# Patrol robot for switch rooms and battery halls

**Who and why**
Site operators walk daily rounds to read dials and look for hot joints. They want a wheeled indoor inspection robot with a zoom camera and a thermal camera. They run it themselves and pay for its repairs.

**What it must do**
- Inspect lamps, dials and joints 0.25 to 2.2 m above the floor from 1 m away, in any direction, and joints straight overhead.
- Patrol at 0.8 m/s, and run 7 hours on a charge at an average of 80 W.
- Find its own way and report by Wi-Fi or mobile network.

**Where it works**
- Gaps of 550 mm; turning round in a 1.0 m aisle; cable trays 700 mm above the floor, with the cameras at any angle.
- Sills of 10 mm and ramps of 1:12, on which it must hold without power.
- Drips and a spilled cup must not reach the electronics.

**Safety and handling**
- Stop for people, and before drops of 100 mm or more.
- Emergency stop to ISO 13850.
- At most 40 kg, for two people to lift.
- A 20 N pull on the camera head or an antenna does no harm; a harder shove at the head must not break its drives.
- A dead robot can be pushed away. One technician changes the battery within 10 minutes, with the robot on its wheels.

**Existing dock**
- Two contacts 150 mm apart, 177 mm above the floor, 29.2 V and 10 A for a 25.6 V battery.
- Between them, a wedge 26 mm proud that narrows from 94 to 22 mm, and an infrared beam.

**Volume and cost**
- 120 a year. Factory cost aim: 9,000 euros, sensors included.

**Maker**
An equipment builder with machining, sheet-metal, plastics and electronics assembly shops, and suppliers for castings, mouldings, extrusions, gears, rubber, coatings and printed parts.

**Design reasoning**

## From the rounds to a layout

**1. Tilt the cameras instead of lifting them.** With the tilt axis 512 mm up, a dial at 2.2 m and 1 m away lies 59° above level, and one at 0.25 m lies 15° below. Overhead joints need 90°. A lift of 400 mm would only bring 59° down to 52°, for a rail, a motor and moving cables. I take a fixed column, a full circle of pan, and tilt from 30° down to 90° up.

**2. Turn about the drive axle.** A steered layout with a 317 mm wheelbase and 45° of lock sweeps its outer tyre round at about 317 + 243 = 560 mm, a circle of 1,120 mm. That fails in the 1.0 m aisle. Two driven wheels turn the robot about the middle of their axle. The tail's corner then sets a circle of 870 mm.

**3. Keep both drive wheels loaded on a sill.** Two castors fixed to the frame would make four points, and a sill would unload a drive wheel. The castors therefore stand 200 mm apart under a beam that rocks on a central pin. A 10 mm sill under one castor takes asin(10/200) = 2.9° of its 4°. A single castor would also keep the drive wheels down, but the beam reaches its stop at 4° and its spread castors then resist further roll.

**4. Put the battery in the tail.** Nothing touches the floor ahead of the axle. The estimated centre of mass is 117 mm behind it and 238 mm high, so the castors lift at 9.81 × 117/238 = 4.8 m/s². With the 5.8 kg battery over the axle that falls to about 2.9 m/s², below the 3.1 m/s² that the drives give at the 4 N m they brake with.

## Driving and stopping

**5. Size the drives on the sill.** The robot weighs 34 kg, with about 105 N on each drive wheel.
- Sill: a 150 mm tyre on a 10 mm edge has a lever of 37 mm, so 105 × 0.037 = 3.9 N m a wheel. The castors then ask about 4.3 N m.
- Ramp: 34 × 9.81 × 0.083 × 0.075/2 = 1.0 N m a wheel.
- Drive: gear motors of 6 N m, used at 4 N m with peaks of 10 N m; 120 rpm, which is 0.94 m/s.
- Spring brake: 0.12 × 25 = 3 N m a wheel.

The hub sits directly on the gearbox shaft, whose bearings take 500 N. A separate axle would add bearings and a coupling for no need. A button in the tail releases the brakes while it is held. It needs battery power and a working motor driver, so before release the brakes must also get a hand release that springs back when let go. Its force and travel, and one pull in the tail that frees both brakes, have yet to be worked out.

**6. See farther than the stop.** From 0.94 m/s, with 0.1 s of delay and 2 m/s², the robot needs 0.094 + 0.221 = 0.32 m. Three floor sensors look 419 mm or more ahead of the axle and trip on an 80 mm drop. Two ultrasonic sensors guard 450 mm. Their hub is wired to the motor driver's inhibit input, past the computer.

The emergency stop starts the same ramp, then cuts drive power after 0.6 s. Only a reset button re-arms it.

## A head that holds still and survives a shove

**7. Use worms for both axes.** A belt drive would need a brake to hold the cameras. A single-start worm with a 3.6° lead holds them without power, since friction of 0.1 corresponds to 5.7°. At about 37% efficiency, the rated 2 N m needs 2/(50 × 0.37) = 0.11 N m from a stepper with 0.26 N m of holding torque. The cameras ask an estimated 0.4 N m in tilt. Both axes use the same type of worm, wheel, carrier and motor, which cuts the operator's spares.

**8. Let the wheel slip.** A 100 N shove at the head's corner, 174 mm out, makes 17 N m. Through a keyed wheel that is about 870 N of worm thrust, against 335 N allowed on its smaller bearing. A tolerance ring under the bronze wheel slips at 4 to 5.5 N m, so thrust stays at 5.5/0.020 = 275 N. The 20 N pull makes 3.6 N m at most, when the cameras look down and their corner stands 179 mm out, and doesn't slip it. The encoder ring is on the shaft, so a slip loses no angle.

**9. Run the cables through the axes.** Both shafts are hollow, in 25 × 42 × 9 bearings. An 18-way slip ring under the pan shaft carries power, data and Ethernet. Loops behind the tilt shaft take up its swing.

## Covers for 120 a year

**10. Form sheet.** Injection moulds for a body this size would have only 120 sets a year to pay for them. The shell and deck are vacuum-formed from ABS with 3 mm walls, and the light ring from polycarbonate. The shell's walls lean 1.5° to leave the tool. The black nose band bends one way only, so it is cut flat from acrylic and bent hot.

**11. Lead water over the nose.** The deck has a trough 10 mm deep that is open at the front. Foam under deck, column and hatch is squeezed from 8 to 5.5 mm.

**12. Match the dock.** The nose strip has the wedge's notch and two phosphor-bronze plates. They feed the battery through a diode ahead of the main switch, so a flat robot charges and the plates are never live from the battery.

## How the pieces are made

- **Frame plates, trays, brackets, hatch:** laser-cut aluminium 5052, folded where needed; threads are tapped in jigs. Only the four brackets that hold the shell's sides are steel.
- **Uprights:** six sawn lengths of 20 × 20 profile, 160 mm long, tapped at both ends.
- **Drive brackets, beam hanger, pan housing, head body, worm carriers:** milled from 6061. At this volume it needs no casting tools, and bearing seats can be bored in line.
- **Camera housings:** sawn from square aluminium profile, then milled.
- **Shafts and worms:** turned steel with ground seats; the worms are case-hardened.
- **Tyres:** rubber, pressed and cured onto turned hubs.
- **Castor beam:** folded 3 mm steel.
- **Bought:** gear motors, steppers, worm wheels, bearings, castors, battery, computer, router, lidar, cameras, sensors and safety relay. The power board and axis boards are our own.

## Order of assembly

1. Bolt drives, wheels, castor beam, uprights and floor sensors to the base plate.
2. Add tail panel, power units and the tested electronics tray.
3. Fit the top plate with column cheeks and gasket.
4. Lower the shell with its band and front sensors; add light ring, contacts, deck and lidar.
5. Build the pan unit on the bench, check its slip torque, set its mesh and fit it to the column.
6. Build the head on it; gauge the tilt shim, fit both cameras and close the lid.
7. Lower the battery in, shut the hatch, test the stops and calibrate.

For service, four screws free the hatch, and the battery lifts out by its handle. The shell lifts off with its band and sensors.

## Check against the brief

| Target | Verdict |
|---|---|
| View from 0.25 to 2.2 m, and overhead | Tilt angles met; at a few pan angles an antenna stands before low dials, and the robot must turn: missed there until the antennas are shortened or moved; dial reading to be tested |
| 0.8 m/s | Met by the drive's speed: 0.94 m/s |
| 7 h at 80 W | Met with a new pack: 640 Wh against 560 Wh; missed once it has aged below 88% of its capacity, so it needs a larger pack, or a replacement limit that the operator has still to agree |
| Navigation and reporting | Lidar, Wi-Fi and 4G fitted; to be tested |
| 550 mm gap | Met: 486 mm over the tyres |
| 1.0 m aisle | The 870 mm circle fits, but the turn isn't shown: halfway round, the front ultrasonic sensors stand about 330 mm from the wall and guard 450 mm, the rear ones about 100 mm and guard 150 mm. Inhibits that allow this turn and still protect people must be designed |
| 700 mm height | Met: 617 mm at the worst tilt |
| 10 mm sill | Torque is enough; needs grip of about 0.58, to be tested |
| 1:12 ramp without power | Met: 3 N m held, 1.0 N m needed |
| Drips and spills | To be tested; no IP rating claimed |
| People and 100 mm drops | A foot between the floor beams, or beside the tail as it swings round, is missed; all else to be tested |
| ISO 13850 | Laid out for it; to be assessed |
| 40 kg | 34 kg estimated; to be weighed; handles for the two lifters aren't in the model yet and must be added |
| 20 N pull and harder shove | Head holds 22 N at its worst tilt by calculation, a thin margin; head and antennas to be tested |
| Pushing a dead robot | Brake release needs battery power and the motor driver; with a flat battery, missed until it is charged or changed; with a failed driver, missed |
| Battery in 10 minutes | To be tested |
| Dock | Sizes met; docking to be tested |
| 9,000 euros | Not costed, and guarding feet will add to it; served by the fixed column, formed covers, shared worm drives and bought units |

There is no bumper, and a low, narrow object between the floor beams goes unseen until a wheel stalls. That can be a foot. Nor does any sensor watch at foot height beside the tail, which swings out in a turn and leaves only 65 mm at each side of a 1.0 m aisle. So before release safety-rated sensors must watch the robot's full width at foot height, ahead and astern, and the room that the tail swings through, and stop it in time, on the ramps too. Their type, their places in the covers, and fields that are long enough for the stop but don't trip on a ramp have yet to be worked out. The model still lacks these sensors, the brakes' hand release and the lifting handles.

Two weak spots in the cameras' view also stay open. The highest dials appear at half their height; if they can't be read so, the head needs a tall lift that comes down again to pass under the 700 mm cable trays, or the operator must say whether the robot may stand farther off. At a few pan angles an antenna stands right in front of a camera that looks down over the nose, so the antennas need a lower top or another place.

design.py (build123d, millimetres) builds the pieces and their assembly, and ends with product, the parts list, where each made piece names the folder of its shop programs. Part 1 of 5:

FILE: design.py
"""Wheeled indoor inspection robot: two driven wheels, a rocking castor beam, a lidar, and a two-camera pan-tilt head on worm drives."""
import functools
import math
from itertools import accumulate

from build123d import *


# ================================================================ sizes
# ---- covers
BODY_HALF, BODY_FRONT, BODY_BOW, BODY_CORNER = 203, -174, 620, 75  # the band's outer face
BODY_REAR = 400  # the tail carries the battery, whose weight keeps the castors down in a hard stop
WALL, DRAFT = 3, 1.5
SHELL_FOOT, SHELL_TOP, NOSE_SLOPE, NOSE_RISE_Y = 84, 308, 12, -115
LIP_TOP, LIP_FRONT, LIP_BOW, SKIRT_TOP = 126, -195, 1500, 160
LEDGE_LOW, LEDGE_HIGH, LEDGE_RUN, LEDGE_DROP, LEDGE_OUT = 232, 298, 150, 14, 5
BOSS_Y, BOSS_HALF, BOSS_TOP, BOSS_R, BOSS_SPLAY = -186, 113, 196, 9, 30
ARCH_X, ARCH_R, ARCH_LEAN, ARCH_OPEN = 235, 95, 3, 84
EDGE_R, LEDGE_R, SKIRT_BLEND = 5, 16, 6
SHELL_FLANGE, SHOULDER_R = 36, 7
SHELL_SCREWS = [(s * 178, y) for s in (-1, 1) for y in (-55, 125, 305)] + [(s * 75, y) for s in (-1, 1) for y in (-144, BODY_REAR - 25)]
SIDE_SCREW_Y, SIDE_SCREW_Z = (135, 305), 160
PORT_Z = 190
BAND_T, BAND_GAP = 3, 0.2
BAND_TOP = SHELL_TOP - BAND_GAP
TAPE_Z, TAPE_W, TAPE_T, TAPE_END = 289, 12, 2, -40  # foam tape across the draft gap behind the band
RING_TOP, RING_OUT, RING_WALL = 328, 5, 2.7
DECK_UNDER, TROUGH_Z, TROUGH_HALF, TROUGH_SLOPE = 345, 338, 89, 35
DECK_FOOT, DECK_TOP = RING_TOP + 1, DECK_UNDER + WALL
DECK_SCREWS = [(s * x, y) for s in (-1, 1) for x, y in ((158, 60), (152, 224), (140, 288), (130, 352))]  # two of the pairs flank the stop button
HATCH_HALF, HATCH_FRONT, HATCH_REAR, HATCH_T = 83, 167, 353, 3  # hatch over fuses and battery, behind the column
HATCH_CORNERS, HATCH_GAP = (6, 14), 1
TROUGH_REAR = HATCH_REAR + 5
HATCH_SCREWS = [(s * x, y) for s in (-1, 1) for x, y in ((74, 180), (68, 344))]
STRETCHES = (8, 8, 6, 2, 8, 2, 8, 2, 6, 8)  # points on each stretch of a cover's outline

# ---- fittings on the covers
STRIP_W, STRIP_H, STRIP_R, STRIP_Z, STRIP_Y, STRIP_DEEP = 216, 30, 5, 177, -188, 42
CONTACT_W, CONTACT_H, CONTACT_T, CONTACT_R, CONTACT_X, CONTACT_SUNK, CONTACT_SCREW = 50, 24, 3, 3.5, 75, 2, 20
LUG_POCKET, LUG_WALL, INSERT_HOLE = (56, 20), 15, 9
NOTCH_HALF, NOTCH_FLAT, NOTCH_DEEP, DOCK_WINDOW, DOCK_EYE = 47, 11, 26, (18, 24, 2), 10
SONAR_X, SONAR_Z, SONAR_D, SONAR_OPENING, BEZEL_H = 113, 275, 18, 38, 7
LIDAR_Y, LIDAR_D, LIDAR_FOOT, LIDAR_Z, LIDAR_H, LIDAR_PCD = -110, 75, 88, 339, 46, 82
PLINTH_T, PLINTH_PCD = 4, 56
LIDAR_GAP, LIDAR_GASKET, LIDAR_GASKET_STRETCH = 2, (3, 5), 0.25  # a foam ring fills the gap round the plinth
ANTENNA_X, ANTENNA_Y, ANTENNA_D, ANTENNA_TOP, ANTENNA_STUD = 130, -120, 13, 484, 8
FOOT_T, FOOT_POSTS = 10, [(28, 21), (-8, 28)]  # plate under the right antenna, and its posts from the antenna's stud
FOOT_SCREWS = [(s * (ANTENNA_X + x), ANTENNA_Y + y) for s in (-1, 1) for x, y in FOOT_POSTS]
CLEVIS_W, CLEVIS_D, CLEVIS_H, CLEVIS_FLOOR, CLEVIS_SCREW_Z, CLEVIS_BEVEL = 24, 20, 44, 3, (17, 6), 5
ANTENNA_WASHER_D, ANTENNA_WASHER_T, ANTENNA_THREAD = 30, 2, 17
CLEVIS_Z = DECK_TOP + ANTENNA_WASHER_T
STOP_X, STOP_Y, STOP_HOLE = -143, 255, 22.3
PAN_Y = 70

# ---- frame
PLATE_T, BASE_Z, TOP_Z = 5, 135, SHELL_TOP - WALL
BASE_TOP = BASE_Z + PLATE_T
BASE_HALF, BASE_FRONT, BASE_REAR, BASE_R = 194, -150, BODY_REAR - 5, 70
UPRIGHT, UPRIGHT_X, UPRIGHT_Y = 20, 150, (-85, 190, 330)
UPRIGHT_L = TOP_Z - PLATE_T - BASE_TOP
UPRIGHTS = [(s * UPRIGHT_X, y) for s in (-1, 1) for y in UPRIGHT_Y]
SLOT_LIP, UPRIGHT_THREAD = 1.8, 14
BATTERY, BATTERY_Y, SHEET_T = (150, 118, 191.5), 277, 2
PAD, PAD_X = (30, 46, 5), 55
CRADLE, CRADLE_PITCH = (166, 150), (110, 135)  # the tray that the battery's foot stands in
CLIP_X, CLIP_Y, CLIP_D, CLIP_T, CLIP_SCREW = 162, (-45, 100), 10, 1.2, 13
TRAY_T, TRAY_Z, TRAY_HALF, TRAY_FRONT, TRAY_REAR = 3, 240, 138, -105, 214
TRAY_TOP, TRAY_POSTS = TRAY_Z + TRAY_T, [(s * (TRAY_HALF - 10), y) for s in (-1, 1) for y in (TRAY_FRONT + 10, 60, TRAY_REAR - 10)]
HAT_Y, HAT_W, HAT_FOOT_X, HAT_SCREW_X, HAT_SCREW_Y = -161, 36, 51, 18, -154
SIDE_FOOT_X, SIDE_FOOT_PITCH, CLINCH_HOLE = 186, 18, 5.4
PANEL_Y, PANEL_W, PANEL_H, PANEL_FOOT = BODY_REAR, 236, 128, [(-24, u) for u in (-72, -24, 24, 72)]
PANEL_UNITS = {"Fan": (0, 60, 15, 50), "Speaker": (-72, 42, 14, 34), "Air sensor": (52, 32, 14, 24)}  # place, side, depth, screw pitch
SWITCH_AT, SWITCH_CUT, SOCKET_AT, SOCKET_D = (90, 68), (22, 28), (90, 30), 16
REAR_SONARS = [(s * 100, 110) for s in (-1, 1)]
BUTTONS, BUTTON_HOLE = [(s * 35, 100) for s in (-1, 1)], 16.2  # brake release, and reset of the emergency stop
PORTS = ([(-u, PORT_Z, d) for (u, *_), d in zip(PANEL_UNITS.values(), (50, 38, 26))]
         + [(-u, BASE_TOP + z, d) for (u, z), d in ((SWITCH_AT, 42), *((p, 26) for p in (SOCKET_AT, *BUTTONS)), *((p, 30) for p in REAR_SONARS))])  # x, z, diameter
CLIFF, CLIFF_PITCH, CLIFF_LENS, CLIFF_DIP = (35, 20, 16), 26, 7, 15  # floor sensors, which look out under the skirt
CLIFF_AT = [(-115, -120, -30), (0, -120, 0), (115, -120, 30), (-174, 195, -165), (174, 195, 165)]  # x, y, degrees from ahead: the outer beams land outside the tyres' tracks
CLIFF_W, CLIFF_FOOT, CLIFF_EYE, CLIFF_FOOT_SCREWS, CLIFF_WAY, CLIFF_WAY_D = 36, 22, 40, (14, 20), 16, 12
BASE_UNITS = {"Motor driver": (0, 70, 110, 80, 36), "Contactor": (-95, 160, 40, 50, 55), "Converter": (65, 166, 74, 64, 32), "Distribution block": (-22, 170, 48, 46, 26),
              "Safety relay": (-135, 255, 64, 60, 24), "Sensor hub": (135, 255, 64, 60, 24), "Front sensor hub": (75, -30, 64, 60, 24)}
TRAY_UNITS = {"Computer": (-45, -15, 150, 110, 42), "Router": (90, -15, 64, 100, 24), "Inertial unit": (-90, 100, 40, 40, 16), "Fuse block": (-55, 186, 32, 24, 26)}
POWER_BOARD, POWER_HOLES, POWER_AT = (110, 80), (100, 70), (30, 170)
POWER_PLUGS = {"switch": (32, -31), "control": (0, -34), "light": (-22, -34), "converter": (36, 31), "pan": (22, 33), "tilt": (7.5, 33), "safety": (-7, 33),
               "socket": (-21, 33), "dock": (-39, 33), "battery": (-40, -8)}
AXIS_BOARD, AXIS_HOLES = (32, 80), (24, 70)
AXIS_PLUGS = {"supply": (0, -34), "motor": (0, 34), "encoder": (11.5, -4), "wiper": (-11.5, -4)}
BATTERY_SOCKETS, BATTERY_SOCKET_Z = {"plus": -55, "minus": -25, "data": 5}, 178
BOARD_T, BOARD_LIFT = 1.6, 6
GROMMET_HOLE, MOTOR_WAY, TRAY_WAY, TOP_WAYS = 30, (0, -7), (0, 100), [(0, PAN_Y), (0, LIDAR_Y), (STOP_X, STOP_Y)]
UNITS = {**BASE_UNITS, **TRAY_UNITS}
TOP_WINDOWS = [(-122, 48, 32, 236), (122, 48, 32, 236), (0, 186, 136, 44), (0, -55, 120, 44)]
SONAR_NOTCHES = [(s * 108, -148, 34, 60) for s in (-1, 1)]  # the sonars pass here when the shell is lifted off

# ---- wheel drives; lengths along the axle count from the gearbox's face
AXLE_Z, TYRE_W, TRACK, HUB_D, HUB_W, TREAD_BLOCKS = 75, 44, 442, 116, 42, 36
GEAR_FACE, GEAR_D, GEAR_PILOT, GEAR_PCD, MOTOR_L = 174, 62, 40, 52, 144
GEAR_SHAFT, AXLE_END, AXLE_THREAD, COLLAR_D, COLLAR_L = 14, 50, 12.5, 17, 5  # the gearbox's shaft is the axle
BRACKET_T, BRACKET_HALF, BRACKET_SCREWS, BRACKET_THREAD, EARTH_DROP, EARTH_THREAD = 12, 32, (-22, 0, 22), 13, 24, 9
SPACER_D, SPACER_L, WEB_T = 22, 28, 18
HUB_SEAT, TYRE_MID = COLLAR_L + SPACER_L, TRACK / 2 - GEAR_FACE
KEY, KEY_L, KEY_SEAT, KEY_WAY = 5, 14, 3, 2.3  # DIN 6885 A 5 x 5 x 14

# ---- castors
CASTOR_X, CASTOR_Y, CASTOR_H, CASTOR_HOLES = 100, 317, 100, (61.5, 51.5)
BEAM_T, BEAM_L, BEAM_INSIDE, BEAM_H, PIVOT_Z, PIVOT_D = 3, 280, 77, 25, 116, 8
HANGER_W, HANGER_L, HANGER_FOOT, BUSH_D, HANGER_SCREWS, HANGER_THREAD = 32, 72.5, 107, 12, (20, 50), 9

# ---- column
COLUMN_HALF, COLUMN_FRONT, COLUMN_REAR, COLUMN_TOP, COLUMN_T, COLUMN_NOSE, CHEEK_T = 80, -25, 166, 381, 3, 8, 10
CHEEK_X, CHEEK_FOOT_Y, CHEEK_TOP_Y = COLUMN_HALF - CHEEK_T / 2, (0, 70, 140), (32, 135)
APRON_Z, APRON_SLOPE, APRON_L, APRON_FLAP, APRON_SCREWS, SKIRT_Z = 357, 27, 38, 132, (11, 32), TROUGH_Z - WALL
APRON_VENT, APRON_VENT_Z = (15, 6), 350
SILL_Y, SILL_H, SILL_EAR, SILL_SCREW = (-8, 157), 19, 15, (10.5, 13)  # upstands between the cheeks, behind apron and skirt
# a gasket on a frame lies under the edges of deck, column and hatch, so that a spill runs out over the nose
GASKET_T, GASKET_LAP, HATCH_LAP, GASKET_HUG = 8, 7, 4, 0.5
GASKET_FRAME_HALF, GASKET_FRAME_T, GASKET_POST = 104, 2.5, 22
GASKET_POSTS = [(s * 98, y) for s in (-1, 1) for y in (-25, 100, 225, 350)]
GASKET_Z = TOP_Z + GASKET_POST + GASKET_FRAME_T
RISER_W, RISER_FRONT, RISER_REAR, RISER_H, RISER_R, RISER_WALL, RISER_ROOF = 126, -62, 89, 39, 7, 4, 8
RISER_SCREWS = [(s * 56.5, y) for s in (-1, 1) for y in (RISER_FRONT + 8.5, RISER_REAR - 8.5)]
RISER_COUNTERBORE = (8, 4.5)
RISER_TOP = COLUMN_TOP + RISER_H
CEILING = RISER_TOP - RISER_ROOF
PEDESTAL, PEDESTAL_H, PEDESTAL_EARS, EAR_T, PEDESTAL_SCREWS = 84, 30, 120, 5, (104, 52)
SLIP_PCD, SLIP_DROP, SLIP_L, SLIP_ROTOR, SLEEVE_D = 35, 12, 33, (7.8, 9), 11
SLIP_STUD = 4  # the standoffs' studs are short: the lugs of the pan shaft's circlip sweep over them

# ---- worm drives of pan and tilt
HEAD_BEARING, SEAT_D, NEAR_BEARING, FAR_BEARING = (25, 42, 9), 48, (6, 15, 5), (8, 16, 5)  # 6905; 696 and 688 at the worm's motor end and far end
MODULE, TEETH, WORM_PITCH_D, WORM_HALF, WORM_SHOULDER, WORM_STUB = 0.8, 50, 12.8, 9, 16.5, 31
LEAD_ANGLE = math.degrees(math.asin(MODULE / WORM_PITCH_D))
WORM_LEAD = math.pi * MODULE / math.cos(math.radians(LEAD_ANGLE))
GEAR_R = TEETH * WORM_LEAD / math.tau
WORM_CENTRES = WORM_PITCH_D / 2 + GEAR_R
GEAR_W, GEAR_L, GEAR_HUB, BACKLASH, MAGNET_L, MAGNET_D = 8, 16, 35, 0.05, 12.5, 34
# A tolerance ring under each wheel is its slip clutch. It carries the drive's 3 N m and lets go at 4 to 5.5 when the head is pushed:
# at most 275 N of thrust on the 696 (335 allowed) and 105 MPa in one tooth. The encoder ring is on the shaft, so the axis keeps its angle.
LIMITER_W, LIMITER_T, LIMITER_SEAT, LIMITER_GROOVE = 8, 0.2, 23, 8.2
LIMITER_WAVES, LIMITER_WAVE_R, LIMITER_PRESS = 20, 1.7, 0.05  # it is that much too high against shaft and wheel each: 2400 N on its waves
CARRIER_W, CARRIER_FOOT, CARRIER_POST, CARRIER_FLANGE = 42, 3.5, 12, 6
SHIM_T = 0.5  # gauged at assembly, from 0.3 to 0.7 in steps of 0.05: it sets the tilt's backlash to 0.03 to 0.07, and the pan worm into its wheel's throat
CARRIER_MOTOR, CARRIER_NEAR, CARRIER_FAR = 46, 23.5, 31  # from the mesh to the motor's face, and to the back of each post
CARRIER_SCREWS, CARRIER_PINS, PIN_D, PIN_L, RING_ROOM = [(16.5, 10), (-14, -31)], [(16.5, 23), (16.5, -31)], 4, 10, 21.5
LOCK_RING_D, LOCK_RING_PITCH, LOCK_RING_THREAD = 18, 1, 6
COUPLING_D, COUPLING_L, COUPLING_HUB = 16, 18, 7
STEPPER_PITCH, STEPPER_PILOT, STEPPER_L, JACK_Z = 31, 22, 34, 19  # NEMA 17
READER_R, READER_PITCH, PAN_READER_ANGLE = 27.5, 9, -65
SHAFT_BORE, SEAL_LAND, NECK_D, NECK_T, NECK_PILOT, NECK_PCD = 14, 30, 44, 5, 20, 35
PAN_BEARING_Z = (CEILING + 2, CEILING + 2 + 2 * HEAD_BEARING[2])
PAN_GEAR_Z = PAN_BEARING_Z[0] - MAGNET_L - GEAR_L
PAN_BOARD_X, HEAD_BOARD_X = 38, -28
JUNCTION, JUNCTION_AT, JUNCTION_PITCH, JUNCTION_SOCKETS, SOCKET_SUNK = (22, 22, 12), (-27, 58), 30, (7, 12), 4

# ---- head
HEAD_Z, HEAD_W, HEAD_H, HEAD_R, HEAD_BEVEL, LID_H, LID_BEVEL, TILT_Z = 456, 106, 93, 4, 9, 8, 7, 512
HEAD_FRONT, HEAD_REAR, HEAD_WALL, HEAD_FLOOR, LID_THREAD = RISER_FRONT, RISER_REAR, 5, 7, 7
LID_SCREWS = [(s * 47.5, y) for s in (-1, 1) for y in (HEAD_FRONT + 5.5, HEAD_REAR - 5.5)]
CAP_D, CAP_T, CAP_IN, CAP_PCD, SEAL_D, STOP_R, STOP_MID, STOP_SWING = 76, 3.5, 13.5, 56, 37, 35.3, 30, 62
TILT_BEARING_X = HEAD_W / 2 - CAP_IN
TILT_GEAR_X = TILT_BEARING_X - MAGNET_L - GEAR_L
TILT_HALF, SHAFT_FLAT, FLAT_L, SHAFT_WINDOW = 72.5, 0.8, 11, (-20, 18, 10)
CAMERA, CAMERA_X, CAMERA_FRONT, CAMERA_L, CAMERA_R, CAMERA_WALL = 82, 99, -14, 129, 8, 3
CAMERA_HUB_D, CAMERA_HUB_L, CAMERA_PILOT, CAMERA_PCD = 54, 12, 32, 44
FACE, FACE_T, FACE_REGISTER, FACE_LUG, LUG_SCREW = 80, 3, 2, (14, 6.5, 10), 5.5
LENS_DROP, LAMP_X, LAMP_UP, LAMP_D, POINTER_D = 6.5, 16, 27, 15, 6
ZOOM_RING, ZOOM_GLASS, THERMAL_RING, THERMAL_GLASS, RING_SUNK = (46, 40.4), (40, 3), (42, 29), (32, 2), 1.5
WIPER_AT, WIPER_L, WIPER_W, WIPER_HUB, WIPER_LIFT, WIPER_H, WIPER_T, WIPER_SHAFT = (28, -21.5), 51, 7, 11, 1.5, 5, 2.5, 4
WIPER_EYE, WIPER_EYE_D, WIPER_STUD = 49, 2.5, 4.5
BLADE_T, BLADE_START, BLADE_SET, BLADE_PRESS = 1, 10, 1.2, 0.35
MODULE_SCREW_Y, SLED = (44, 64), (40, 36, 4)
SHADE_OVER, SHADE_IN, SHADE_OUT, SHADE_DROP, SHADE_LIFT = 11, 39, 46, 27, 2

# ---- fits and standard fasteners
PRESS = 0.02  # N7 seats of the bearings' outer rings
EDGE_BREAK = 0.3  # on milled edges that a hand meets
PITCH = {3: 0.5, 4: 0.7, 5: 0.8, 6: 1, 8: 1.25}
CLEAR = {3: 3.4, 4: 4.5, 5: 5.5, 6: 6.6, 8: 9}
CAP_HEAD = {3: 5.5, 4: 7, 5: 8.5, 6: 10}
BUTTON_HEAD = {3: (5.7, 1.65), 4: (7.6, 2.2), 5: (9.5, 2.75), 6: (10.5, 3.3), 8: (14, 4.4)}
SUNK_HEAD = {3: 6.72, 4: 8.96, 5: 11.2}
NUT = {3: (5.5, 2.4), 4: (7, 3.2), 6: (10, 6), 8: (13, 6.8)}

UP, DOWN = (Align.CENTER, Align.CENTER, Align.MIN), (Align.CENTER, Align.CENTER, Align.MAX)
SIDES = (-1, 1)


# ================================================================ features
def sin(degrees):
    return math.sin(math.radians(degrees))


def cos(degrees):
    return math.cos(math.radians(degrees))


def tan(degrees):
    return math.tan(math.radians(degrees))


def at(origin, z=(0, 0, 1), x=None):
    return Plane(origin, x or ((0, 1, 0) if abs(z[0]) > 0.9 else (1, 0, 0)), z).location


def grid(w, h, x=0, y=0):
    return [(x + sx * w / 2, y + sy * h / 2) for sx in SIDES for sy in SIDES]


def bolt_circle(d, count=4, first=45, x=0, y=0):
    return [(x + d / 2 * cos(first + 360 * k / count), y + d / 2 * sin(first + 360 * k / count)) for k in range(count)]


def on(points, z, up=1):
    """Places on a level face that looks up or down."""
    return [at((x, y, z), (0, 0, up)) for x, y in points]


def drill(places, d, deep):
    with Locations(*places):
        Cylinder(d / 2, deep, align=DOWN, mode=Mode.SUBTRACT)


def tap(places, size, deep):
    """A blind thread, with the core hole three pitches deeper."""
    drill(places, size, deep)
    drill(places, round(size - PITCH[size], 1), deep + 3 * PITCH[size])


def countersink(places, size, deep):
    drill(places, CLEAR[size], deep)
    with Locations(*places):
        Cone(0, SUNK_HEAD[size] / 2 + 0.05, SUNK_HEAD[size] / 2 + 0.05, align=DOWN, mode=Mode.SUBTRACT)


def profile(*points):
    """The half section of a turned piece as (radius, z); a third figure chamfers that corner."""
    out = []
    for before, p, after in zip(points[-1:] + points[:-1], points, points[1:] + points[:1]):
        for q in (before, after) if len(p) > 2 else (None,):
            share = p[2] / math.dist(p[:2], q[:2]) if q else 0
            out.append(tuple(a + (b - a) * share for a, b in zip(p[:2], (q or p)[:2])))
    return out


def half_section(points):
    with BuildSketch(Plane.XZ, mode=Mode.PRIVATE) as section:
        Polygon(*points, align=None)
    return section.sketch


def turned(*points):
    with BuildPart() as piece:
        revolve(half_section(profile(*points)), Axis.Z)
    return piece.part


def sleeve(bore, outside, length, edge=0.0):
    corner = (edge,) * bool(edge)
    return profile((bore / 2, 0, *corner), (outside / 2, 0, *corner), (outside / 2, length, *corner), (bore / 2, length, *corner))


def folded(line, t, radius=None):
    """The section of a bent sheet in the XZ plane, about its middle line; the inside radius is one thickness unless given."""
    radius, points = radius or t, [Vector(*p) for p in line]
    ways = [(b - a).normalized() for a, b in zip(points, points[1:])]
    sides, rounds = {1: [], -1: []}, []
    for k, p in enumerate(points):
        a, b = ways[max(k - 1, 0)], ways[min(k, len(ways) - 1)]
        for side, row in sides.items():
            row.append(p + Vector(-a.Y - b.Y, a.X + b.X) * (side * t / 2 / (1 + a.dot(b))))
            if 0 < k < len(ways):
                rounds.append((row[-1], radius + t * (a.cross(b).Z * side < 0)))
    with BuildSketch(Plane.XZ, mode=Mode.PRIVATE) as section:
        Polygon(*sides[-1], *sides[1][::-1], align=None)
        for corner, r in rounds:
            fillet(section.vertices().sort_by_distance(corner)[0], r)
    return section.sketch


def key_seat(shaft_d, z):
    with BuildSketch(Plane.YZ.offset(shaft_d / 2 - KEY_SEAT), mode=Mode.PRIVATE) as seat:
        with Locations((0, z)):
            SlotOverall(KEY_L, KEY, rotation=90)
    return seat.sketch


def key_way(bore, z, length):
    with Locations((0, 0, z)):
        Box(bore / 2 + KEY_WAY, KEY, length, align=(Align.MIN, Align.CENTER, Align.MIN), mode=Mode.SUBTRACT)


# ================================================================ covers
def plan(out, front=None, bow=BODY_BOW):
    """Points round the body, out from the band's face: bowed nose, round corners, straight sides and tail."""
    half, corner, rear = BODY_HALF + out, BODY_CORNER + out, BODY_REAR + out
    front, bow = (BODY_FRONT - out, bow + out) if front is None else (front, bow)
    cx = half - corner
    turn = math.asin(cx / (bow - corner))
    cy, level = front + bow - (bow - corner) * math.cos(turn), BODY_FRONT + LEDGE_RUN

    def arc(x, y, r, a, b):
        return lambda t: (x + r * math.sin(a + (b - a) * t), y - r * math.cos(a + (b - a) * t))

    def line(x0, y0, x1, y1):
        return lambda t: (x0 + (x1 - x0) * t, y0 + (y1 - y0) * t)

    q, back = math.pi / 2, rear - corner
    stretches = [arc(0, front + bow, bow, -turn, turn), arc(cx, cy, corner, turn, q), line(half, cy, half, level), line(half, level, half, back),
                 arc(cx, back, corner, q, 2 * q), line(cx, rear, -cx, rear), arc(-cx, back, corner, 2 * q, 3 * q),
                 line(-half, back, -half, level), line(-half, level, -half, cy), arc(-cx, cy, corner, -q, -turn)]
    return [f(k / n) for f, n in zip(stretches, STRETCHES) for k in range(n)]


def ring(out, z, **nose):
    return [Vector(x, y, z) for x, y in plan(out, **nose)]


def blend(below, crease, above, size):
    """Three level rings that round off a crease, from size under it to size over it."""
    ways = [((a - p) / (p.Z - a.Z), (b - p) / (b.Z - p.Z)) for a, p, b in zip(below, crease, above)]
    return [[p + (down * u + up * v) * size for p, (down, up) in zip(crease, ways)] for u, v in ((1, 0), (0.25, 0.25), (0, 1))]


def skin(rings, wall=0.0, shut=1, curved=()):
    """A solid through rings of points, bottom to top; it runs straight between them, but bends through those numbered in curved.
    With wall: the room inside it, shut at the top (1) or the bottom (-1)."""
    count = len(rings[0])
    if wall:
        moved = []
        for i, row in enumerate(rings):
            moved.append([])
            for k, p in enumerate(row):
                along = (row[(k + 1) % count] - p).normalized() + (p - row[k - 1]).normalized()
                normals = [along.cross(rings[j + 1][k] - rings[j][k]).normalized() for j in (i - 1, i) if 0 <= j < len(rings) - 1]
                if len(normals) == 2:
                    way = (normals[0] + normals[1]) / (1 + normals[0].dot(normals[1]))
                else:  # an end ring stays level: one wall inside the shut end, flush at the open one
                    n, rise = normals[0], shut * ((i > 0) == (shut > 0))
                    way = Vector(n.X, n.Y, 0) * ((1 - n.Z * rise) / (n.X ** 2 + n.Y ** 2)) + Vector(0, 0, rise)
                moved[-1].append(p - way * wall)
        rings = moved
    starts = [0, *accumulate(STRETCHES)]
    wires = [Wire([Edge.make_spline([row[k % count] for k in range(a, b + 1)], parameters=list(range(b - a + 1))) for a, b in zip(starts, starts[1:])]) for row in rings]
    if not curved:
        return Solid.make_loft(wires, ruled=True)
    seams = [k for k in range(len(wires)) if k not in curved]
    bands = [Shell.make_loft(wires[a:b + 1], ruled=b == a + 1) for a, b in zip(seams, seams[1:])]
    return Solid(Shell([Face(wires[0]), *(face for band in bands for face in band.faces()), Face(wires[-1])]))


def ledge_z(y):
    """Height of the band's lower edge, which sweeps up round the corners."""
    t = min(max((y - BODY_FRONT) / LEDGE_RUN, 0), 1)
    return LEDGE_LOW + (LEDGE_HIGH - LEDGE_LOW) * t * t * (3 - 2 * t)


def side_out(z):
    """How far the shell's drafted wall stands out from the band's face."""
    return LEDGE_OUT + (LEDGE_HIGH - LEDGE_DROP - z) * tan(DRAFT)


def swept_ring(out, rise):
    heights = [ledge_z(y) + rise for _, y in plan(0)]
    return [Vector(*plan(out(z))[k], z) for k, z in enumerate(heights)]


BOSS_FACE = Plane((0, BOSS_Y, STRIP_Z), (1, 0, 0), (0, -1, tan(DRAFT)))


@functools.cache
def shell_body(wall=0.0):
    """The shell's outside, or with wall its inside, which is the forming tool."""
    low, inner = AXLE_Z + 1, -BAND_T - 0.1
    foot, lip = (ring(side_out(z), z, front=LIP_FRONT - (LIP_TOP - z) * tan(DRAFT), bow=LIP_BOW) for z in (low, LIP_TOP))
    skirt, ledge = ring(side_out(SKIRT_TOP), SKIRT_TOP), swept_ring(side_out, -LEDGE_DROP)
    rings = [foot, *blend(foot, lip, skirt, SKIRT_BLEND), *blend(lip, skirt, ledge, SKIRT_BLEND), ledge, swept_ring(lambda z: inner - (z - LEDGE_LOW) * tan(DRAFT), 0),
             *[ring(inner - (SHELL_TOP - SHOULDER_R - LEDGE_LOW) * tan(DRAFT) - SHOULDER_R * (1 - cos(a)), SHELL_TOP - SHOULDER_R * (1 - sin(a))) for a in range(0, 91, 18)]]
    with BuildPart() as body:
        add(skin(rings, wall, curved=(2, 5)))
        fillet(body.edges().filter_by(lambda e: all(min((Vector(v) - p).length for p in ledge) < wall + 1 for v in e.vertices())), LEDGE_R - wall)
        for side in SIDES:  # wheel arches
            with BuildPart() as arch:
                rim = ARCH_R - wall * math.sqrt(2)
                with Locations(Location((side * (ARCH_X - 20), 0, AXLE_Z), (0, side * 90, 0))):
                    Cone(rim + 45, rim - 5, 50)
                split(bisect_by=Plane((side * (ARCH_X - wall), 0, AXLE_Z), z_dir=(-side, 0, -tan(ARCH_LEAN))))
                fillet(arch.faces().sort_by(Axis.X)[min(-side, 0)].edges(), EDGE_R - wall)
                split(bisect_by=Plane.XY.offset(low + 1))
        with BuildPart() as boss:  # seat of the contact strip
            for depth in (0, 30):
                grow = (depth + wall) * tan(BOSS_SPLAY) - wall / cos(BOSS_SPLAY)
                with BuildSketch(BOSS_FACE.offset(-wall - depth)):
                    with Locations((0, BOSS_TOP - STRIP_Z - 40)):
                        RectangleRounded(2 * (BOSS_HALF + grow), 2 * (40 + grow), BOSS_R + grow)
            loft(ruled=True)
            fillet(boss.faces().filter_by(BOSS_FACE).sort_by(Axis.Y)[0].edges(), EDGE_R - wall)
    return body.part


SHELL_HOLES = ([(at((s * SONAR_X, BODY_FRONT, SONAR_Z), (0, -1, 0)), SONAR_OPENING, 30) for s in SIDES] + [(at((x, BODY_REAR + 10, z), (0, 1, 0)), d, 10) for x, z, d in PORTS]
               + [(at((s * (BODY_HALF + 10), y, SIDE_SCREW_Z), (s, 0, 0)), CLEAR[5], 10) for s in SIDES for y in SIDE_SCREW_Y])
NOSE_EDGE = Plane((0, NOSE_RISE_Y, SHELL_FOOT), z_dir=(0, sin(NOSE_SLOPE), cos(NOSE_SLOPE)))


def make_shell():
    with BuildPart() as shell:
        add(shell_body())
        add(shell_body(WALL), mode=Mode.SUBTRACT)
        split(bisect_by=Plane.XY.offset(SHELL_FOOT))
        split(bisect_by=NOSE_EDGE)
        with BuildSketch(Plane.XY.offset(SHELL_TOP - 2 * WALL)):
            add(outline(-SHELL_FLANGE))
            with Locations(*SHELL_SCREWS):
                Circle(CLEAR[5] / 2)
        extrude(amount=3 * WALL, mode=Mode.SUBTRACT)
        drill([at((s * (ARCH_X + 1), 0, AXLE_Z), (s, 0, 0)) for s in SIDES], 2 * ARCH_OPEN, 10)
        with BuildSketch(Plane(BOSS_FACE.origin, (1, 0, 0), (0, -1, -tan(DRAFT))).offset(2)):  # square to the tail, on which the shell lies for this cut
            RectangleRounded(STRIP_W + 1, STRIP_H + 1, STRIP_R + 0.5)
        extrude(amount=-WALL - 4, mode=Mode.SUBTRACT)
        for place, d, deep in SHELL_HOLES:
            drill([place], d, deep)
    return shell.part


def outline(out):
    """The body's plan as a sketch of arcs and lines, out from the band's face."""
    points, starts = plan(out), [0, *accumulate(STRETCHES)]
    with BuildSketch(mode=Mode.PRIVATE) as shape:
        with BuildLine():
            for k in (0, 1, 4, 6, 9):
                ThreePointArc(points[starts[k]], points[starts[k] + STRETCHES[k] // 2], points[starts[k + 1] % len(points)])
            for a, b in ((2, 4), (5, 6), (7, 9)):
                Line(points[starts[a]], points[starts[b]])
        make_face()
    return shape.sketch


def below_ledge(inner):
    """What lies under the band's lower edge, as far in as inner."""
    return skin([ring(2, LEDGE_LOW - 5), swept_ring(lambda z: 2, BAND_GAP), swept_ring(lambda z: inner, BAND_GAP), ring(inner, SHELL_TOP + 5)])


def nose_strip(outer, inner, end):
    """A strip round the nose in plan, as far back as end."""
    with BuildSketch(mode=Mode.PRIVATE) as strip:
        add(outline(outer))
        add(outline(inner), mode=Mode.SUBTRACT)
        with Locations((0, end)):
            Rectangle(3 * BODY_HALF, 2 * BODY_REAR, align=(Align.CENTER, Align.MIN), mode=Mode.SUBTRACT)
    return strip.sketch


def make_band():
    """A strip of one thickness, bent round the nose; its lower edge follows the shell's ledge."""
    with BuildPart() as band:
        with BuildSketch(Plane.XY.offset(LEDGE_LOW - 1)):
            add(nose_strip(0, -BAND_T, BODY_FRONT + LEDGE_RUN))
        extrude(amount=BAND_TOP - LEDGE_LOW + 1)
        add(below_ledge(-BAND_T - 2), mode=Mode.SUBTRACT)
        drill([place * Pos(0, 0, 1) for place in SONARS], SONAR_D + 0.5, BAND_T + 2)
    return band.part


def make_band_tape():
    with BuildPart() as tape:  # the shell's wall squeezes it a little
        with BuildSketch(Plane.XY.offset(TAPE_Z)):
            add(nose_strip(-BAND_T, -BAND_T - TAPE_T, TAPE_END))
        extrude(amount=TAPE_W)
        add(below_ledge(-BAND_T - TAPE_T - 2), mode=Mode.SUBTRACT)
    return tape.part


SONAR_ANGLE = math.degrees(math.asin(SONAR_X / BODY_BOW))
SONARS = [at((s * SONAR_X, BODY_FRONT + BODY_BOW * (1 - cos(SONAR_ANGLE)), SONAR_Z), (s * sin(SONAR_ANGLE), -cos(SONAR_ANGLE), 0), (0, 0, 1)) for s in SIDES]


@functools.cache
def light_ring_body(wall=0.0):
    rings = [ring(-5, SHELL_TOP), ring(-0.5, SHELL_TOP + 1.4), ring(2.5, SHELL_TOP + 5.5), ring(RING_OUT - 0.5, SHELL_TOP + 13), ring(RING_OUT + 0.5, RING_TOP + 7)]
    return skin(rings, wall, shut=-1)


def make_light_ring():
    with BuildPart() as light:
        add(light_ring_body())
        add(light_ring_body(RING_WALL), mode=Mode.SUBTRACT)
        split(bisect_by=Plane.XY.offset(RING_TOP), keep=Keep.BOTTOM)
        with BuildSketch(Plane.XY.offset(SHELL_TOP - 1)):
            add(outline(-SHELL_FLANGE))
            with Locations(*SHELL_SCREWS):
                Circle(CLEAR[5] / 2)
        extrude(amount=RING_WALL + 2, mode=Mode.SUBTRACT)
    return light.part


@functools.cache
def deck_body(wall=0.0):
    rings = [ring(RING_OUT + 0.7, RING_TOP - 7), ring(RING_OUT - 0.3, RING_TOP + 3), ring(2.5, RING_TOP + 8), ring(-3, RING_TOP + 12.5), ring(-13, DECK_TOP - 3), ring(-26, DECK_TOP)]
    with BuildPart() as body:
        add(skin(rings, wall))
        with BuildPart(mode=Mode.SUBTRACT):  # the trough runs out over the nose
            for rise in (0, 16):
                grow = (rise - wall) / tan(TROUGH_SLOPE) + wall / sin(TROUGH_SLOPE)
                with BuildSketch(Plane.XY.offset(TROUGH_Z - wall + rise)):
                    with Locations((0, TROUGH_REAR - 300)):
                        RectangleRounded(2 * (TROUGH_HALF + grow), 2 * (300 + grow), 20 + grow)
            loft(ruled=True)
    return body.part


OPENING_FRONT = COLUMN_FRONT - 4


def hatch_outline(front, out=0):
    """The hatch's plan, out from its edge and drawn on as far as front."""
    with BuildSketch(mode=Mode.PRIVATE) as shape:
        with Locations((0, front)):
            Rectangle(2 * (HATCH_HALF + out), HATCH_REAR + out - front, align=(Align.CENTER, Align.MIN))
        for end, radius in zip((0, -1), HATCH_CORNERS):
            fillet(shape.vertices().group_by(Axis.Y)[end], radius + out)
    return shape.sketch


def deck_openings():
    with BuildSketch(mode=Mode.PRIVATE) as cuts:
        add(hatch_outline(OPENING_FRONT, HATCH_GAP))  # round column and hatch: the deck lifts off over the head when that is turned aside
        with Locations((0, LIDAR_Y)):
            Circle(LIDAR_FOOT / 2 + LIDAR_GAP)
        with Locations((STOP_X, STOP_Y)):
            Circle(STOP_HOLE / 2)
        with Locations(*DECK_SCREWS, *FOOT_SCREWS):
            Circle(CLEAR[5] / 2)
        with Locations(*[(s * ANTENNA_X, ANTENNA_Y) for s in SIDES]):
            Circle(CLEAR[ANTENNA_STUD] / 2)
    return cuts.sketch


def make_deck():
    with BuildPart() as deck:
        add(deck_body())
        add(deck_body(WALL), mode=Mode.SUBTRACT)
        split(bisect_by=Plane.XY.offset(DECK_FOOT))
        with BuildSketch(Plane.XY.offset(RING_TOP)):
            add(deck_openings())
        extrude(amount=DECK_TOP - RING_TOP + 1, mode=Mode.SUBTRACT)
    return deck.part


def make_deck_hatch():  # over the fuses, the plugs and the battery
    with BuildPart() as hatch:
        with BuildSketch():
            add(hatch_outline(HATCH_FRONT))
            with Locations(*HATCH_SCREWS):
                Circle(CLEAR[5] / 2, mode=Mode.SUBTRACT)
        extrude(amount=-HATCH_T)
    return hatch.part


# ================================================================ fittings on the covers
CONTACTS = [(s * CONTACT_X, 0) for s in SIDES]
CONTACT_SCREWS = [(x + s * CONTACT_SCREW, 0) for x, _ in CONTACTS for s in SIDES]
CARRIER_INSERTS = [at((s * HAT_SCREW_X, -STRIP_H / 2, STRIP_Y - HAT_SCREW_Y), (0, -1, 0)) for s in SIDES]


def dock_notch(over=10):
    """Corners (x, z) of the notch, drawn on past the strip's face."""
    mouth = NOTCH_HALF + over * (NOTCH_HALF - NOTCH_FLAT) / NOTCH_DEEP
    return [(-mouth, over), (-NOTCH_FLAT, -NOTCH_DEEP), (NOTCH_FLAT, -NOTCH_DEEP), (mouth, over)]


def make_contact_carrier():
    with BuildPart() as carrier:
        with BuildSketch():
            RectangleRounded(STRIP_W, STRIP_H, STRIP_R)
        extrude(amount=-STRIP_DEEP)
        with BuildSketch():
            with Locations(*CONTACTS):
                RectangleRounded(CONTACT_W + 0.4, CONTACT_H + 0.4, CONTACT_R)
        extrude(amount=-CONTACT_SUNK, mode=Mode.SUBTRACT)
        with BuildSketch(Plane.XZ):  # the V that centres the robot on its dock
            Polygon(*dock_notch(), align=None)
        extrude(amount=STRIP_H, both=True, mode=Mode.SUBTRACT)
        with BuildSketch(Plane.XY.offset(-NOTCH_DEEP)):
            RectangleRounded(DOCK_WINDOW[0] + 0.4, DOCK_WINDOW[1] + 0.4, CONTACT_R)
        extrude(amount=-DOCK_WINDOW[2], mode=Mode.SUBTRACT)
        with BuildSketch(Plane.XY.offset(-LUG_WALL)):  # room for nuts and cable lugs
            with Locations(*CONTACTS):
                RectangleRounded(*LUG_POCKET, 5.5)
        extrude(amount=-STRIP_DEEP, mode=Mode.SUBTRACT)
        drill(on(CONTACT_SCREWS, 0), CLEAR[3], STRIP_DEEP)
        drill([Pos()], DOCK_EYE + 0.1, STRIP_DEEP)
        drill(CARRIER_INSERTS, 5, INSERT_HOLE)
    return carrier.part


def make_contact_plate():
    with BuildPart() as plate:
        with BuildSketch():
            RectangleRounded(CONTACT_W, CONTACT_H, CONTACT_R)
        extrude(amount=CONTACT_T)
        countersink(on([(s * CONTACT_SCREW, 0) for s in SIDES], CONTACT_T), 3, CONTACT_T)
    return plate.part


def make_dock_window():
    with BuildPart() as window:
        with BuildSketch():
            RectangleRounded(*DOCK_WINDOW[:2], CONTACT_R)
        extrude(amount=DOCK_WINDOW[2])
    return window.part


SONAR_BEZEL = profile((SONAR_D / 2 + 0.2, 0), (20, 0), (20, 1.5), (15.5, BEZEL_H), (12.5, BEZEL_H), (11, BEZEL_H - 4), (SONAR_D / 2 + 0.2, BEZEL_H - 4))


def make_sonar_bezel():
    with BuildPart() as bezel:
        revolve(half_section(SONAR_BEZEL), Axis.Z)
    return bezel.part


def make_lidar_plinth():
    with BuildPart() as plinth:
        Cylinder(LIDAR_FOOT / 2, PLINTH_T, align=DOWN)
        drill([Pos()], 20, PLINTH_T)
        drill(on(bolt_circle(LIDAR_PCD), 0), 3, PLINTH_T)
        countersink(on(bolt_circle(PLINTH_PCD), 0), 4, PLINTH_T)
    return plinth.part


def make_lidar_gasket():
    wall, height = LIDAR_GASKET
    with BuildPart() as gasket:  # stretched round the plinth; the deck squeezes it by a third
        Cylinder(LIDAR_FOOT / 2 + wall, height, align=DOWN)
        Hole(LIDAR_FOOT / 2 - LIDAR_GASKET_STRETCH)
    return gasket.part


def make_antenna_foot():  # takes a knock on the antenna past the deck to the frame
    with BuildPart() as foot:
        with BuildSketch():
            Polygon((0, 0), *FOOT_POSTS, align=None)
            offset(amount=9)
        extrude(amount=FOOT_T / 2, both=True)
        drill([Pos(0, 0, FOOT_T / 2)], ANTENNA_STUD, FOOT_T)
        drill(on(FOOT_POSTS, FOOT_T / 2), CLEAR[4], FOOT_T)
    return foot.part


CLEVIS_SCREWS = [at((s * CLEVIS_W / 2, 0, z), (s, 0, 0)) for s, z in zip(SIDES, CLEVIS_SCREW_Z)]  # the inner one stands higher


def make_antenna_clevis():
    with BuildPart() as clevis:
        with BuildSketch(Plane.XZ):
            Rectangle(CLEVIS_W, CLEVIS_H, align=(Align.CENTER, Align.MIN))
            chamfer(vertices().group_by(Axis.Y)[-1], CLEVIS_BEVEL)
            with Locations((0, CLEVIS_FLOOR)):
                Rectangle(ANTENNA_D + 0.2, CLEVIS_H, align=(Align.CENTER, Align.MIN), mode=Mode.SUBTRACT)
        extrude(amount=CLEVIS_D / 2, both=True)
        drill([Pos(0, 0, CLEVIS_FLOOR)], ANTENNA_STUD + 0.5, CLEVIS_FLOOR)
        drill(CLEVIS_SCREWS, 3, CLEVIS_W / 2)
    return clevis.part


# ================================================================ frame
def unit_holes(x, y, w, d, h):
    """The screws in the two ears of a bought box."""
    return grid(w + 12, d - 16, x, y) if d > 45 else [(x + s * (w / 2 + 6), y) for s in SIDES]


BRACKET_X = GEAR_FACE + BRACKET_T / 2
DRIVE_SCREWS = [(s * BRACKET_X, y) for s in SIDES for y in BRACKET_SCREWS]
CRADLE_SCREWS, BEAM_SCREWS = grid(*CRADLE_PITCH, y=BATTERY_Y), grid(*HANGER_SCREWS, y=CASTOR_Y)
HAT_FEET = [(s * HAT_FOOT_X, HAT_Y) for s in SIDES]
HAT_SCREWS = [(s * HAT_SCREW_X, HAT_SCREW_Y) for s in SIDES]
SIDE_FEET = [(s * SIDE_FOOT_X, y + k * SIDE_FOOT_PITCH / 2) for s in SIDES for y in SIDE_SCREW_Y for k in SIDES]
PANEL_FEET = [(u, PANEL_Y + x) for x, u in PANEL_FOOT]
CLIP_FEET = [(s * (CLIP_X - CLIP_SCREW), y) for s in SIDES for y in CLIP_Y]
CLIFF_HOLES = [(s * CLIFF_PITCH / 2, 0) for s in SIDES]
CLIFF_BRACKETS = [Pos(x, y, BASE_Z) * Rot(0, 0, turn - 90) for x, y, turn in CLIFF_AT]
CLIFF_FOOT_HOLES = [(CLIFF_FOOT_SCREWS[0], s * CLIFF_FOOT_SCREWS[1] / 2) for s in SIDES]
CLIFF_FEET, CLIFF_WAYS = ([tuple((bracket * Pos(*p)).position)[:2] for bracket in CLIFF_BRACKETS for p in points] for points in (CLIFF_FOOT_HOLES, [(-CLIFF_WAY, 0)]))
BASE_UNIT_SCREWS = [p for unit in BASE_UNITS.values() for p in unit_holes(*unit)]
TRAY_UNIT_SCREWS = [p for unit in TRAY_UNITS.values() for p in unit_holes(*unit)]
BASE_THREADS = {5: TRAY_POSTS, 4: HAT_FEET + SIDE_FEET + PANEL_FEET + BASE_UNIT_SCREWS + CRADLE_SCREWS + CLIP_FEET + CLIFF_FEET}
CHEEK_FEET = [(s * CHEEK_X, y) for s in SIDES for y in CHEEK_FOOT_Y]
PLINTH_FEET = bolt_circle(PLINTH_PCD, y=LIDAR_Y)
TOP_THREADS = {4: SHELL_SCREWS + DECK_SCREWS + FOOT_SCREWS + HATCH_SCREWS + PLINTH_FEET + GASKET_POSTS}


def make_base_plate():
    with BuildPart() as plate:
        with BuildSketch():
            with Locations((0, (BASE_FRONT + BASE_REAR) / 2)):
                RectangleRounded(2 * BASE_HALF, BASE_REAR - BASE_FRONT, BASE_R)
            with Locations((0, HAT_Y - HAT_W / 2)):  # tongue under the charging contacts
                RectangleRounded(2 * HAT_FOOT_X + 26, 60, 6, align=(Align.CENTER, Align.MIN))
            with Locations(MOTOR_WAY):
                Circle(GROMMET_HOLE / 2, mode=Mode.SUBTRACT)
        extrude(amount=PLATE_T)
        drill(on(UPRIGHTS, PLATE_T), CLEAR[5], PLATE_T)
        countersink(on(BEAM_SCREWS, PLATE_T), 5, PLATE_T)  # the battery stands over these
        drill(on(DRIVE_SCREWS, PLATE_T), CLEAR[6], PLATE_T)
        drill(on(HAT_SCREWS, PLATE_T), 11, PLATE_T)
        drill(on(CLIFF_WAYS, PLATE_T), CLIFF_WAY_D, PLATE_T)
        for size, points in BASE_THREADS.items():
            drill(on(points, PLATE_T), size, PLATE_T)
    return plate.part


def make_top_plate():
    with BuildPart() as plate:
        with BuildSketch():
            add(outline(-14))
            for x, y, w, h in TOP_WINDOWS + SONAR_NOTCHES:
                with Locations((x, y)):
                    RectangleRounded(w, h, 12, mode=Mode.SUBTRACT)
            with Locations((0, BATTERY_Y)):  # the battery goes down through here, and is steadied by it
                RectangleRounded(BATTERY[0] + 2, BATTERY[1] + 2, 6, mode=Mode.SUBTRACT)
            with Locations(*TOP_WAYS):
                Circle(GROMMET_HOLE / 2, mode=Mode.SUBTRACT)
        extrude(amount=-PLATE_T)
        drill(on(UPRIGHTS + CHEEK_FEET, 0), CLEAR[5], PLATE_T)
        drill(on(TOP_THREADS[4], 0), 4, PLATE_T)
    return plate.part


def upright_section():
    """20 x 20 profile with four 6 mm slots and a core for M5."""
    with BuildSketch(mode=Mode.PRIVATE) as section:
        RectangleRounded(UPRIGHT, UPRIGHT, 1.5)
        slot = [(3.9, 2.6), (6.8, 5.5), (UPRIGHT / 2 - SLOT_LIP, 5.5), (UPRIGHT / 2 - SLOT_LIP, 3.1), (UPRIGHT / 2, 3.1)]
        with PolarLocations(0, 4):
            Polygon(*[(x, -y) for x, y in slot], *slot[::-1], align=None, mode=Mode.SUBTRACT)
        Circle(2.1, mode=Mode.SUBTRACT)
    return section.sketch


UPRIGHT_ENDS = [Pos(0, 0, UPRIGHT_L), at((0, 0, 0), (0, 0, -1))]


def make_upright():
    with BuildPart() as upright:
        extrude(upright_section(), amount=UPRIGHT_L)
        drill(UPRIGHT_ENDS, 5, UPRIGHT_THREAD)
    return upright.part


def make_battery_tray():
    """A frame on the base plate, round the battery's foot."""
    with BuildPart() as tray:
        with BuildSketch():
            RectangleRounded(*CRADLE, 6)
            RectangleRounded(BATTERY[0] + 1, BATTERY[1] + 1, 6, mode=Mode.SUBTRACT)
        extrude(amount=PLATE_T)
        drill(on(grid(*CRADLE_PITCH), PLATE_T), CLEAR[4], PLATE_T)
    return tray.part


def hat(end, half, height, t=SHEET_T):
    """Middle line of a hat section that stands on z = 0, height over its top."""
    left = [(-end, t / 2), (-half, t / 2), (-half, height - t / 2)]
    return left + [(-x, z) for x, z in left[::-1]]


CONTACT_BRACKET = hat(HAT_FOOT_X + 11, 34, STRIP_Z - STRIP_H / 2 - BASE_TOP)


def make_battery_pad():
    with BuildPart() as pad:  # the hatch squeezes it by 30% onto the battery
        Box(*PAD, align=DOWN)
    return pad.part


def make_contact_bracket():
    with BuildPart() as bracket:
        extrude(folded(CONTACT_BRACKET, SHEET_T), amount=HAT_W / 2, both=True)
        drill(on([(x, y - HAT_Y) for x, y in HAT_FEET + HAT_SCREWS], 30), CLEAR[4], 30)
    return bracket.part


def on_cliff_leg(run):
    """A point (x, z) down the middle line of the floor sensor's bracket, which hangs from z = 0 and looks toward +x."""
    return -run * sin(CLIFF_DIP), -SHEET_T / 2 - run * cos(CLIFF_DIP)

CLIFF_BRACKET = [on_cliff_leg(CLIFF_EYE + CLIFF[1] / 2), on_cliff_leg(0), (CLIFF_FOOT, -SHEET_T / 2)]
CLIFF_SEAT = at((on_cliff_leg(CLIFF_EYE)[0], 0, on_cliff_leg(CLIFF_EYE)[1]), (cos(CLIFF_DIP), 0, -sin(CLIFF_DIP))) * Pos(0, 0, -SHEET_T / 2)


def make_cliff_bracket():
    with BuildPart() as bracket:
        extrude(folded(CLIFF_BRACKET, SHEET_T), amount=CLIFF_W / 2, both=True)
        drill(on(CLIFF_FOOT_HOLES, 0), CLEAR[4], SHEET_T)
        with BuildSketch(Plane(CLIFF_SEAT)):  # the sensor looks through this window
            SlotOverall(2 * CLIFF_LENS + 4, CLIFF_LENS + 3)
            with Locations(*CLIFF_HOLES):
                Circle(CLEAR[3] / 2)
        extrude(amount=SHEET_T, mode=Mode.SUBTRACT)
    return bracket.part


TRAY_THREADS = TRAY_UNIT_SCREWS + grid(*POWER_HOLES, *POWER_AT)


def make_electronics_tray():
    with BuildPart() as tray:
        with BuildSketch():
            with Locations((0, (TRAY_FRONT + TRAY_REAR) / 2)):
                RectangleRounded(2 * TRAY_HALF, TRAY_REAR - TRAY_FRONT, 8)
            with Locations(TRAY_WAY):
                Circle(GROMMET_HOLE / 2, mode=Mode.SUBTRACT)
        extrude(amount=TRAY_T)
        drill(on(TRAY_POSTS, TRAY_T), CLEAR[5], TRAY_T)
        drill(on(TRAY_THREADS, TRAY_T), 3, TRAY_T)
    return tray.part


SIDE_REACH = BODY_HALF + side_out(SIDE_SCREW_Z) - WALL / cos(DRAFT) - SIDE_FOOT_X
SIDE_HEIGHT = SIDE_SCREW_Z - BASE_TOP
SHELL_BRACKET = [(-8, SHEET_T / 2)] + [(SIDE_REACH - SHEET_T / 2 + (SIDE_HEIGHT - z) * tan(DRAFT), z) for z in (SHEET_T / 2, SIDE_HEIGHT + 9)]
SIDE_SCREW = at((SIDE_REACH, 0, SIDE_HEIGHT), (cos(DRAFT), 0, sin(DRAFT)))


def make_shell_bracket():
    with BuildPart() as bracket:
        extrude(folded(SHELL_BRACKET, SHEET_T), amount=SIDE_FOOT_PITCH / 2 + 7, both=True)
        drill(on([(0, s * SIDE_FOOT_PITCH / 2) for s in SIDES], SHEET_T), CLEAR[5], SHEET_T)
        drill([SIDE_SCREW * Pos(0, 0, 1)], CLINCH_HOLE, SHEET_T + 2)
    return bracket.part


PANEL_LINE = [(-34, SHEET_T / 2), (0, SHEET_T / 2), (0, PANEL_H)]
PANEL_MID = PORT_Z - BASE_TOP
PANEL_SCREWS = [p for u, _, _, pitch in PANEL_UNITS.values() for p in grid(pitch, pitch, u, PANEL_MID)]


def make_service_panel():
    with BuildPart() as panel:
        extrude(folded(PANEL_LINE, SHEET_T), amount=PANEL_W / 2, both=True)
        drill(on(PANEL_FOOT, SHEET_T), CLEAR[4], SHEET_T)
        with BuildSketch(Plane.YZ):
            for u, side, _, pitch in PANEL_UNITS.values():  # a grille of slots before each unit
                rows = pitch // 12
                for k in range(-rows, rows + 1):
                    with Locations((u, PANEL_MID + 6 * k)):
                        SlotOverall(min(2 * math.sqrt((side / 2 - 2) ** 2 - (6 * k) ** 2), pitch - 10 if 6 * abs(k) > pitch / 2 - 7 else side), 3)
            with Locations(*PANEL_SCREWS):
                Circle(CLEAR[3] / 2)
            with Locations(SWITCH_AT):
                Rectangle(*SWITCH_CUT)
            with Locations(SOCKET_AT):
                Circle(SOCKET_D / 2 + 0.1)
            with Locations(*BUTTONS):
                Circle(BUTTON_HOLE / 2)
            with Locations(*REAR_SONARS):
                Circle(SONAR_D / 2 + 0.25)
        extrude(amount=SHEET_T, both=True, mode=Mode.SUBTRACT)
    return panel.part


def board(size, holes):
    with BuildPart() as bare:
        with BuildSketch():
            RectangleRounded(*size, 2)
            with Locations(*grid(*holes)):
                Circle(1.6, mode=Mode.SUBTRACT)
        extrude(amount=BOARD_T)
    return bare.part


def make_power_board():
    return board(POWER_BOARD, POWER_HOLES)


def make_axis_board():
    return board(AXIS_BOARD, AXIS_HOLES)


# ================================================================ wheel drives; z runs outward along the axle
BRACKET_TOP = BASE_Z - AXLE_Z
BRACKET_THREADS = [at((x, BRACKET_TOP, BRACKET_T / 2), (0, 1, 0)) for x in BRACKET_SCREWS]
EARTH_THREADS = [at((s * BRACKET_HALF, -EARTH_DROP, BRACKET_T / 2), (s, 0, 0)) for s in SIDES]  # one in each edge, so that the bracket serves both sides


def make_drive_bracket():
    with BuildPart() as bracket:
        with BuildSketch():
            with Locations((0, BRACKET_TOP)):
                Rectangle(2 * BRACKET_HALF, BRACKET_TOP + BRACKET_HALF, align=(Align.CENTER, Align.MAX))
            fillet(vertices().group_by(Axis.Y)[0], 4)
            Circle(GEAR_PILOT / 2, mode=Mode.SUBTRACT)
        extrude(amount=BRACKET_T)
        chamfer(bracket.edges().filter_by(GeomType.CIRCLE).filter_by(lambda e: e.radius == GEAR_PILOT / 2), 0.6)
        drill(on(bolt_circle(GEAR_PCD), BRACKET_T), CLEAR[5], BRACKET_T)
        tap(BRACKET_THREADS, 6, BRACKET_THREAD)
        tap(EARTH_THREADS, 4, EARTH_THREAD)
    return bracket.part


AXLE_KEY_Z = HUB_SEAT + KEY_L / 2 + 1
AXLE_SPACER = sleeve(GEAR_SHAFT + 0.05, SPACER_D, SPACER_L, 0.3)


def make_axle_spacer():
    with BuildPart() as spacer:
        revolve(half_section(AXLE_SPACER), Axis.Z)
    return spacer.part


WEB_Z = HUB_SEAT - TYRE_MID
WHEEL_HUB = profile((GEAR_SHAFT / 2, WEB_Z, 0.5), (HUB_D / 2 - 7, WEB_Z, 2), (HUB_D / 2 - 5, -HUB_W / 2), (HUB_D / 2, -HUB_W / 2), (HUB_D / 2, HUB_W / 2),
                    (HUB_D / 2 - 5, HUB_W / 2), (HUB_D / 2 - 13, WEB_Z + WEB_T), (GEAR_SHAFT / 2, WEB_Z + WEB_T, 0.5))
HUB_HOLES, HUB_HOLE_D, HUB_HOLE_L = bolt_circle(62, 6, 30), 20, 12  # blind, so that no finger gets in


def make_wheel_hub():
    with BuildPart() as hub:
        revolve(half_section(WHEEL_HUB), Axis.Z)
        key_way(GEAR_SHAFT, WEB_Z, WEB_T)
        drill(on(HUB_HOLES, WEB_Z, -1), HUB_HOLE_D, HUB_HOLE_L)
    return hub.part


@functools.cache
def make_tyre():
    groove_z, groove_w, tread = 5, 3, 3
    with BuildPart() as slot:  # V flanks, to leave a mould of four segments
        with BuildSketch():
            Polygon((0, -0.3), (4, -4.1), (4, 4.1), (0, 0.3), align=None)
        extrude(amount=10, both=True)
    with BuildPart() as tyre:
        with BuildSketch(Plane.XZ):
            with BuildLine():
                shoulder = [(AXLE_Z - 3, TYRE_W / 2 - 2), (HUB_D / 2 + 7, TYRE_W / 2), (HUB_D / 2, HUB_W / 2)]
                Polyline(*shoulder, *[(r, -z) for r, z in shoulder[::-1]])
                ThreePointArc(shoulder[0], (AXLE_Z, 0), (shoulder[0][0], -shoulder[0][1]))
            make_face()
            fillet(vertices().group_by(Axis.X)[-1], 6)
            with Locations(*[(AXLE_Z, s * groove_z) for s in SIDES]):
                Rectangle(2 * tread, groove_w, mode=Mode.SUBTRACT)
        revolve(axis=Axis.Z)
        for side in SIDES:  # slanted slots part the shoulder blocks
            with PolarLocations(AXLE_Z - tread - 1.5, TREAD_BLOCKS, side * 90 / TREAD_BLOCKS):
                with Locations(Location((0, 0, side * 15.5), (side * 25, -side * 9, 0))):
                    add(slot.part, mode=Mode.SUBTRACT)
    return tyre.part


# ================================================================ castor beam
BEAM_LINE = [(s * (BEAM_INSIDE + BEAM_T) / 2, z) for s, z in ((-1, BEAM_H), (-1, BEAM_T / 2), (1, BEAM_T / 2), (1, BEAM_H))]
BEAM_PIVOT = [at((s * (BEAM_INSIDE / 2 + BEAM_T), 0, PIVOT_Z - CASTOR_H), (s, 0, 0)) for s in SIDES]
PIVOT_HOLES = (PIVOT_D + 0.05, CLEAR[6])  # the shoulder of the pivot screw, and its thread


def make_castor_beam():
    with BuildPart() as beam:
        extrude(folded(BEAM_LINE, BEAM_T), amount=BEAM_L / 2, both=True)
        drill(on([p for s in SIDES for p in grid(*CASTOR_HOLES[::-1], y=s * CASTOR_X)], BEAM_T), CLEAR[8], BEAM_T)
        for place, d in zip(BEAM_PIVOT, PIVOT_HOLES):
            drill([place], d, BEAM_T)
    return beam.part


HANGER_TOP = BASE_Z - PIVOT_Z
HANGER_THREADS = [at((x, HANGER_TOP, z), (0, 1, 0)) for x, z in grid(*HANGER_SCREWS)]


def make_beam_hanger():
    with BuildPart() as hanger:
        with BuildSketch():
            with Locations((0, HANGER_TOP)):
                Rectangle(HANGER_W, BASE_Z - HANGER_FOOT, align=(Align.CENTER, Align.MAX))
            Circle(BUSH_D / 2, mode=Mode.SUBTRACT)
        extrude(amount=HANGER_L / 2, both=True)
        chamfer(hanger.edges().filter_by(GeomType.CIRCLE), 0.4)
        tap(HANGER_THREADS, 5, HANGER_THREAD)
    return hanger.part
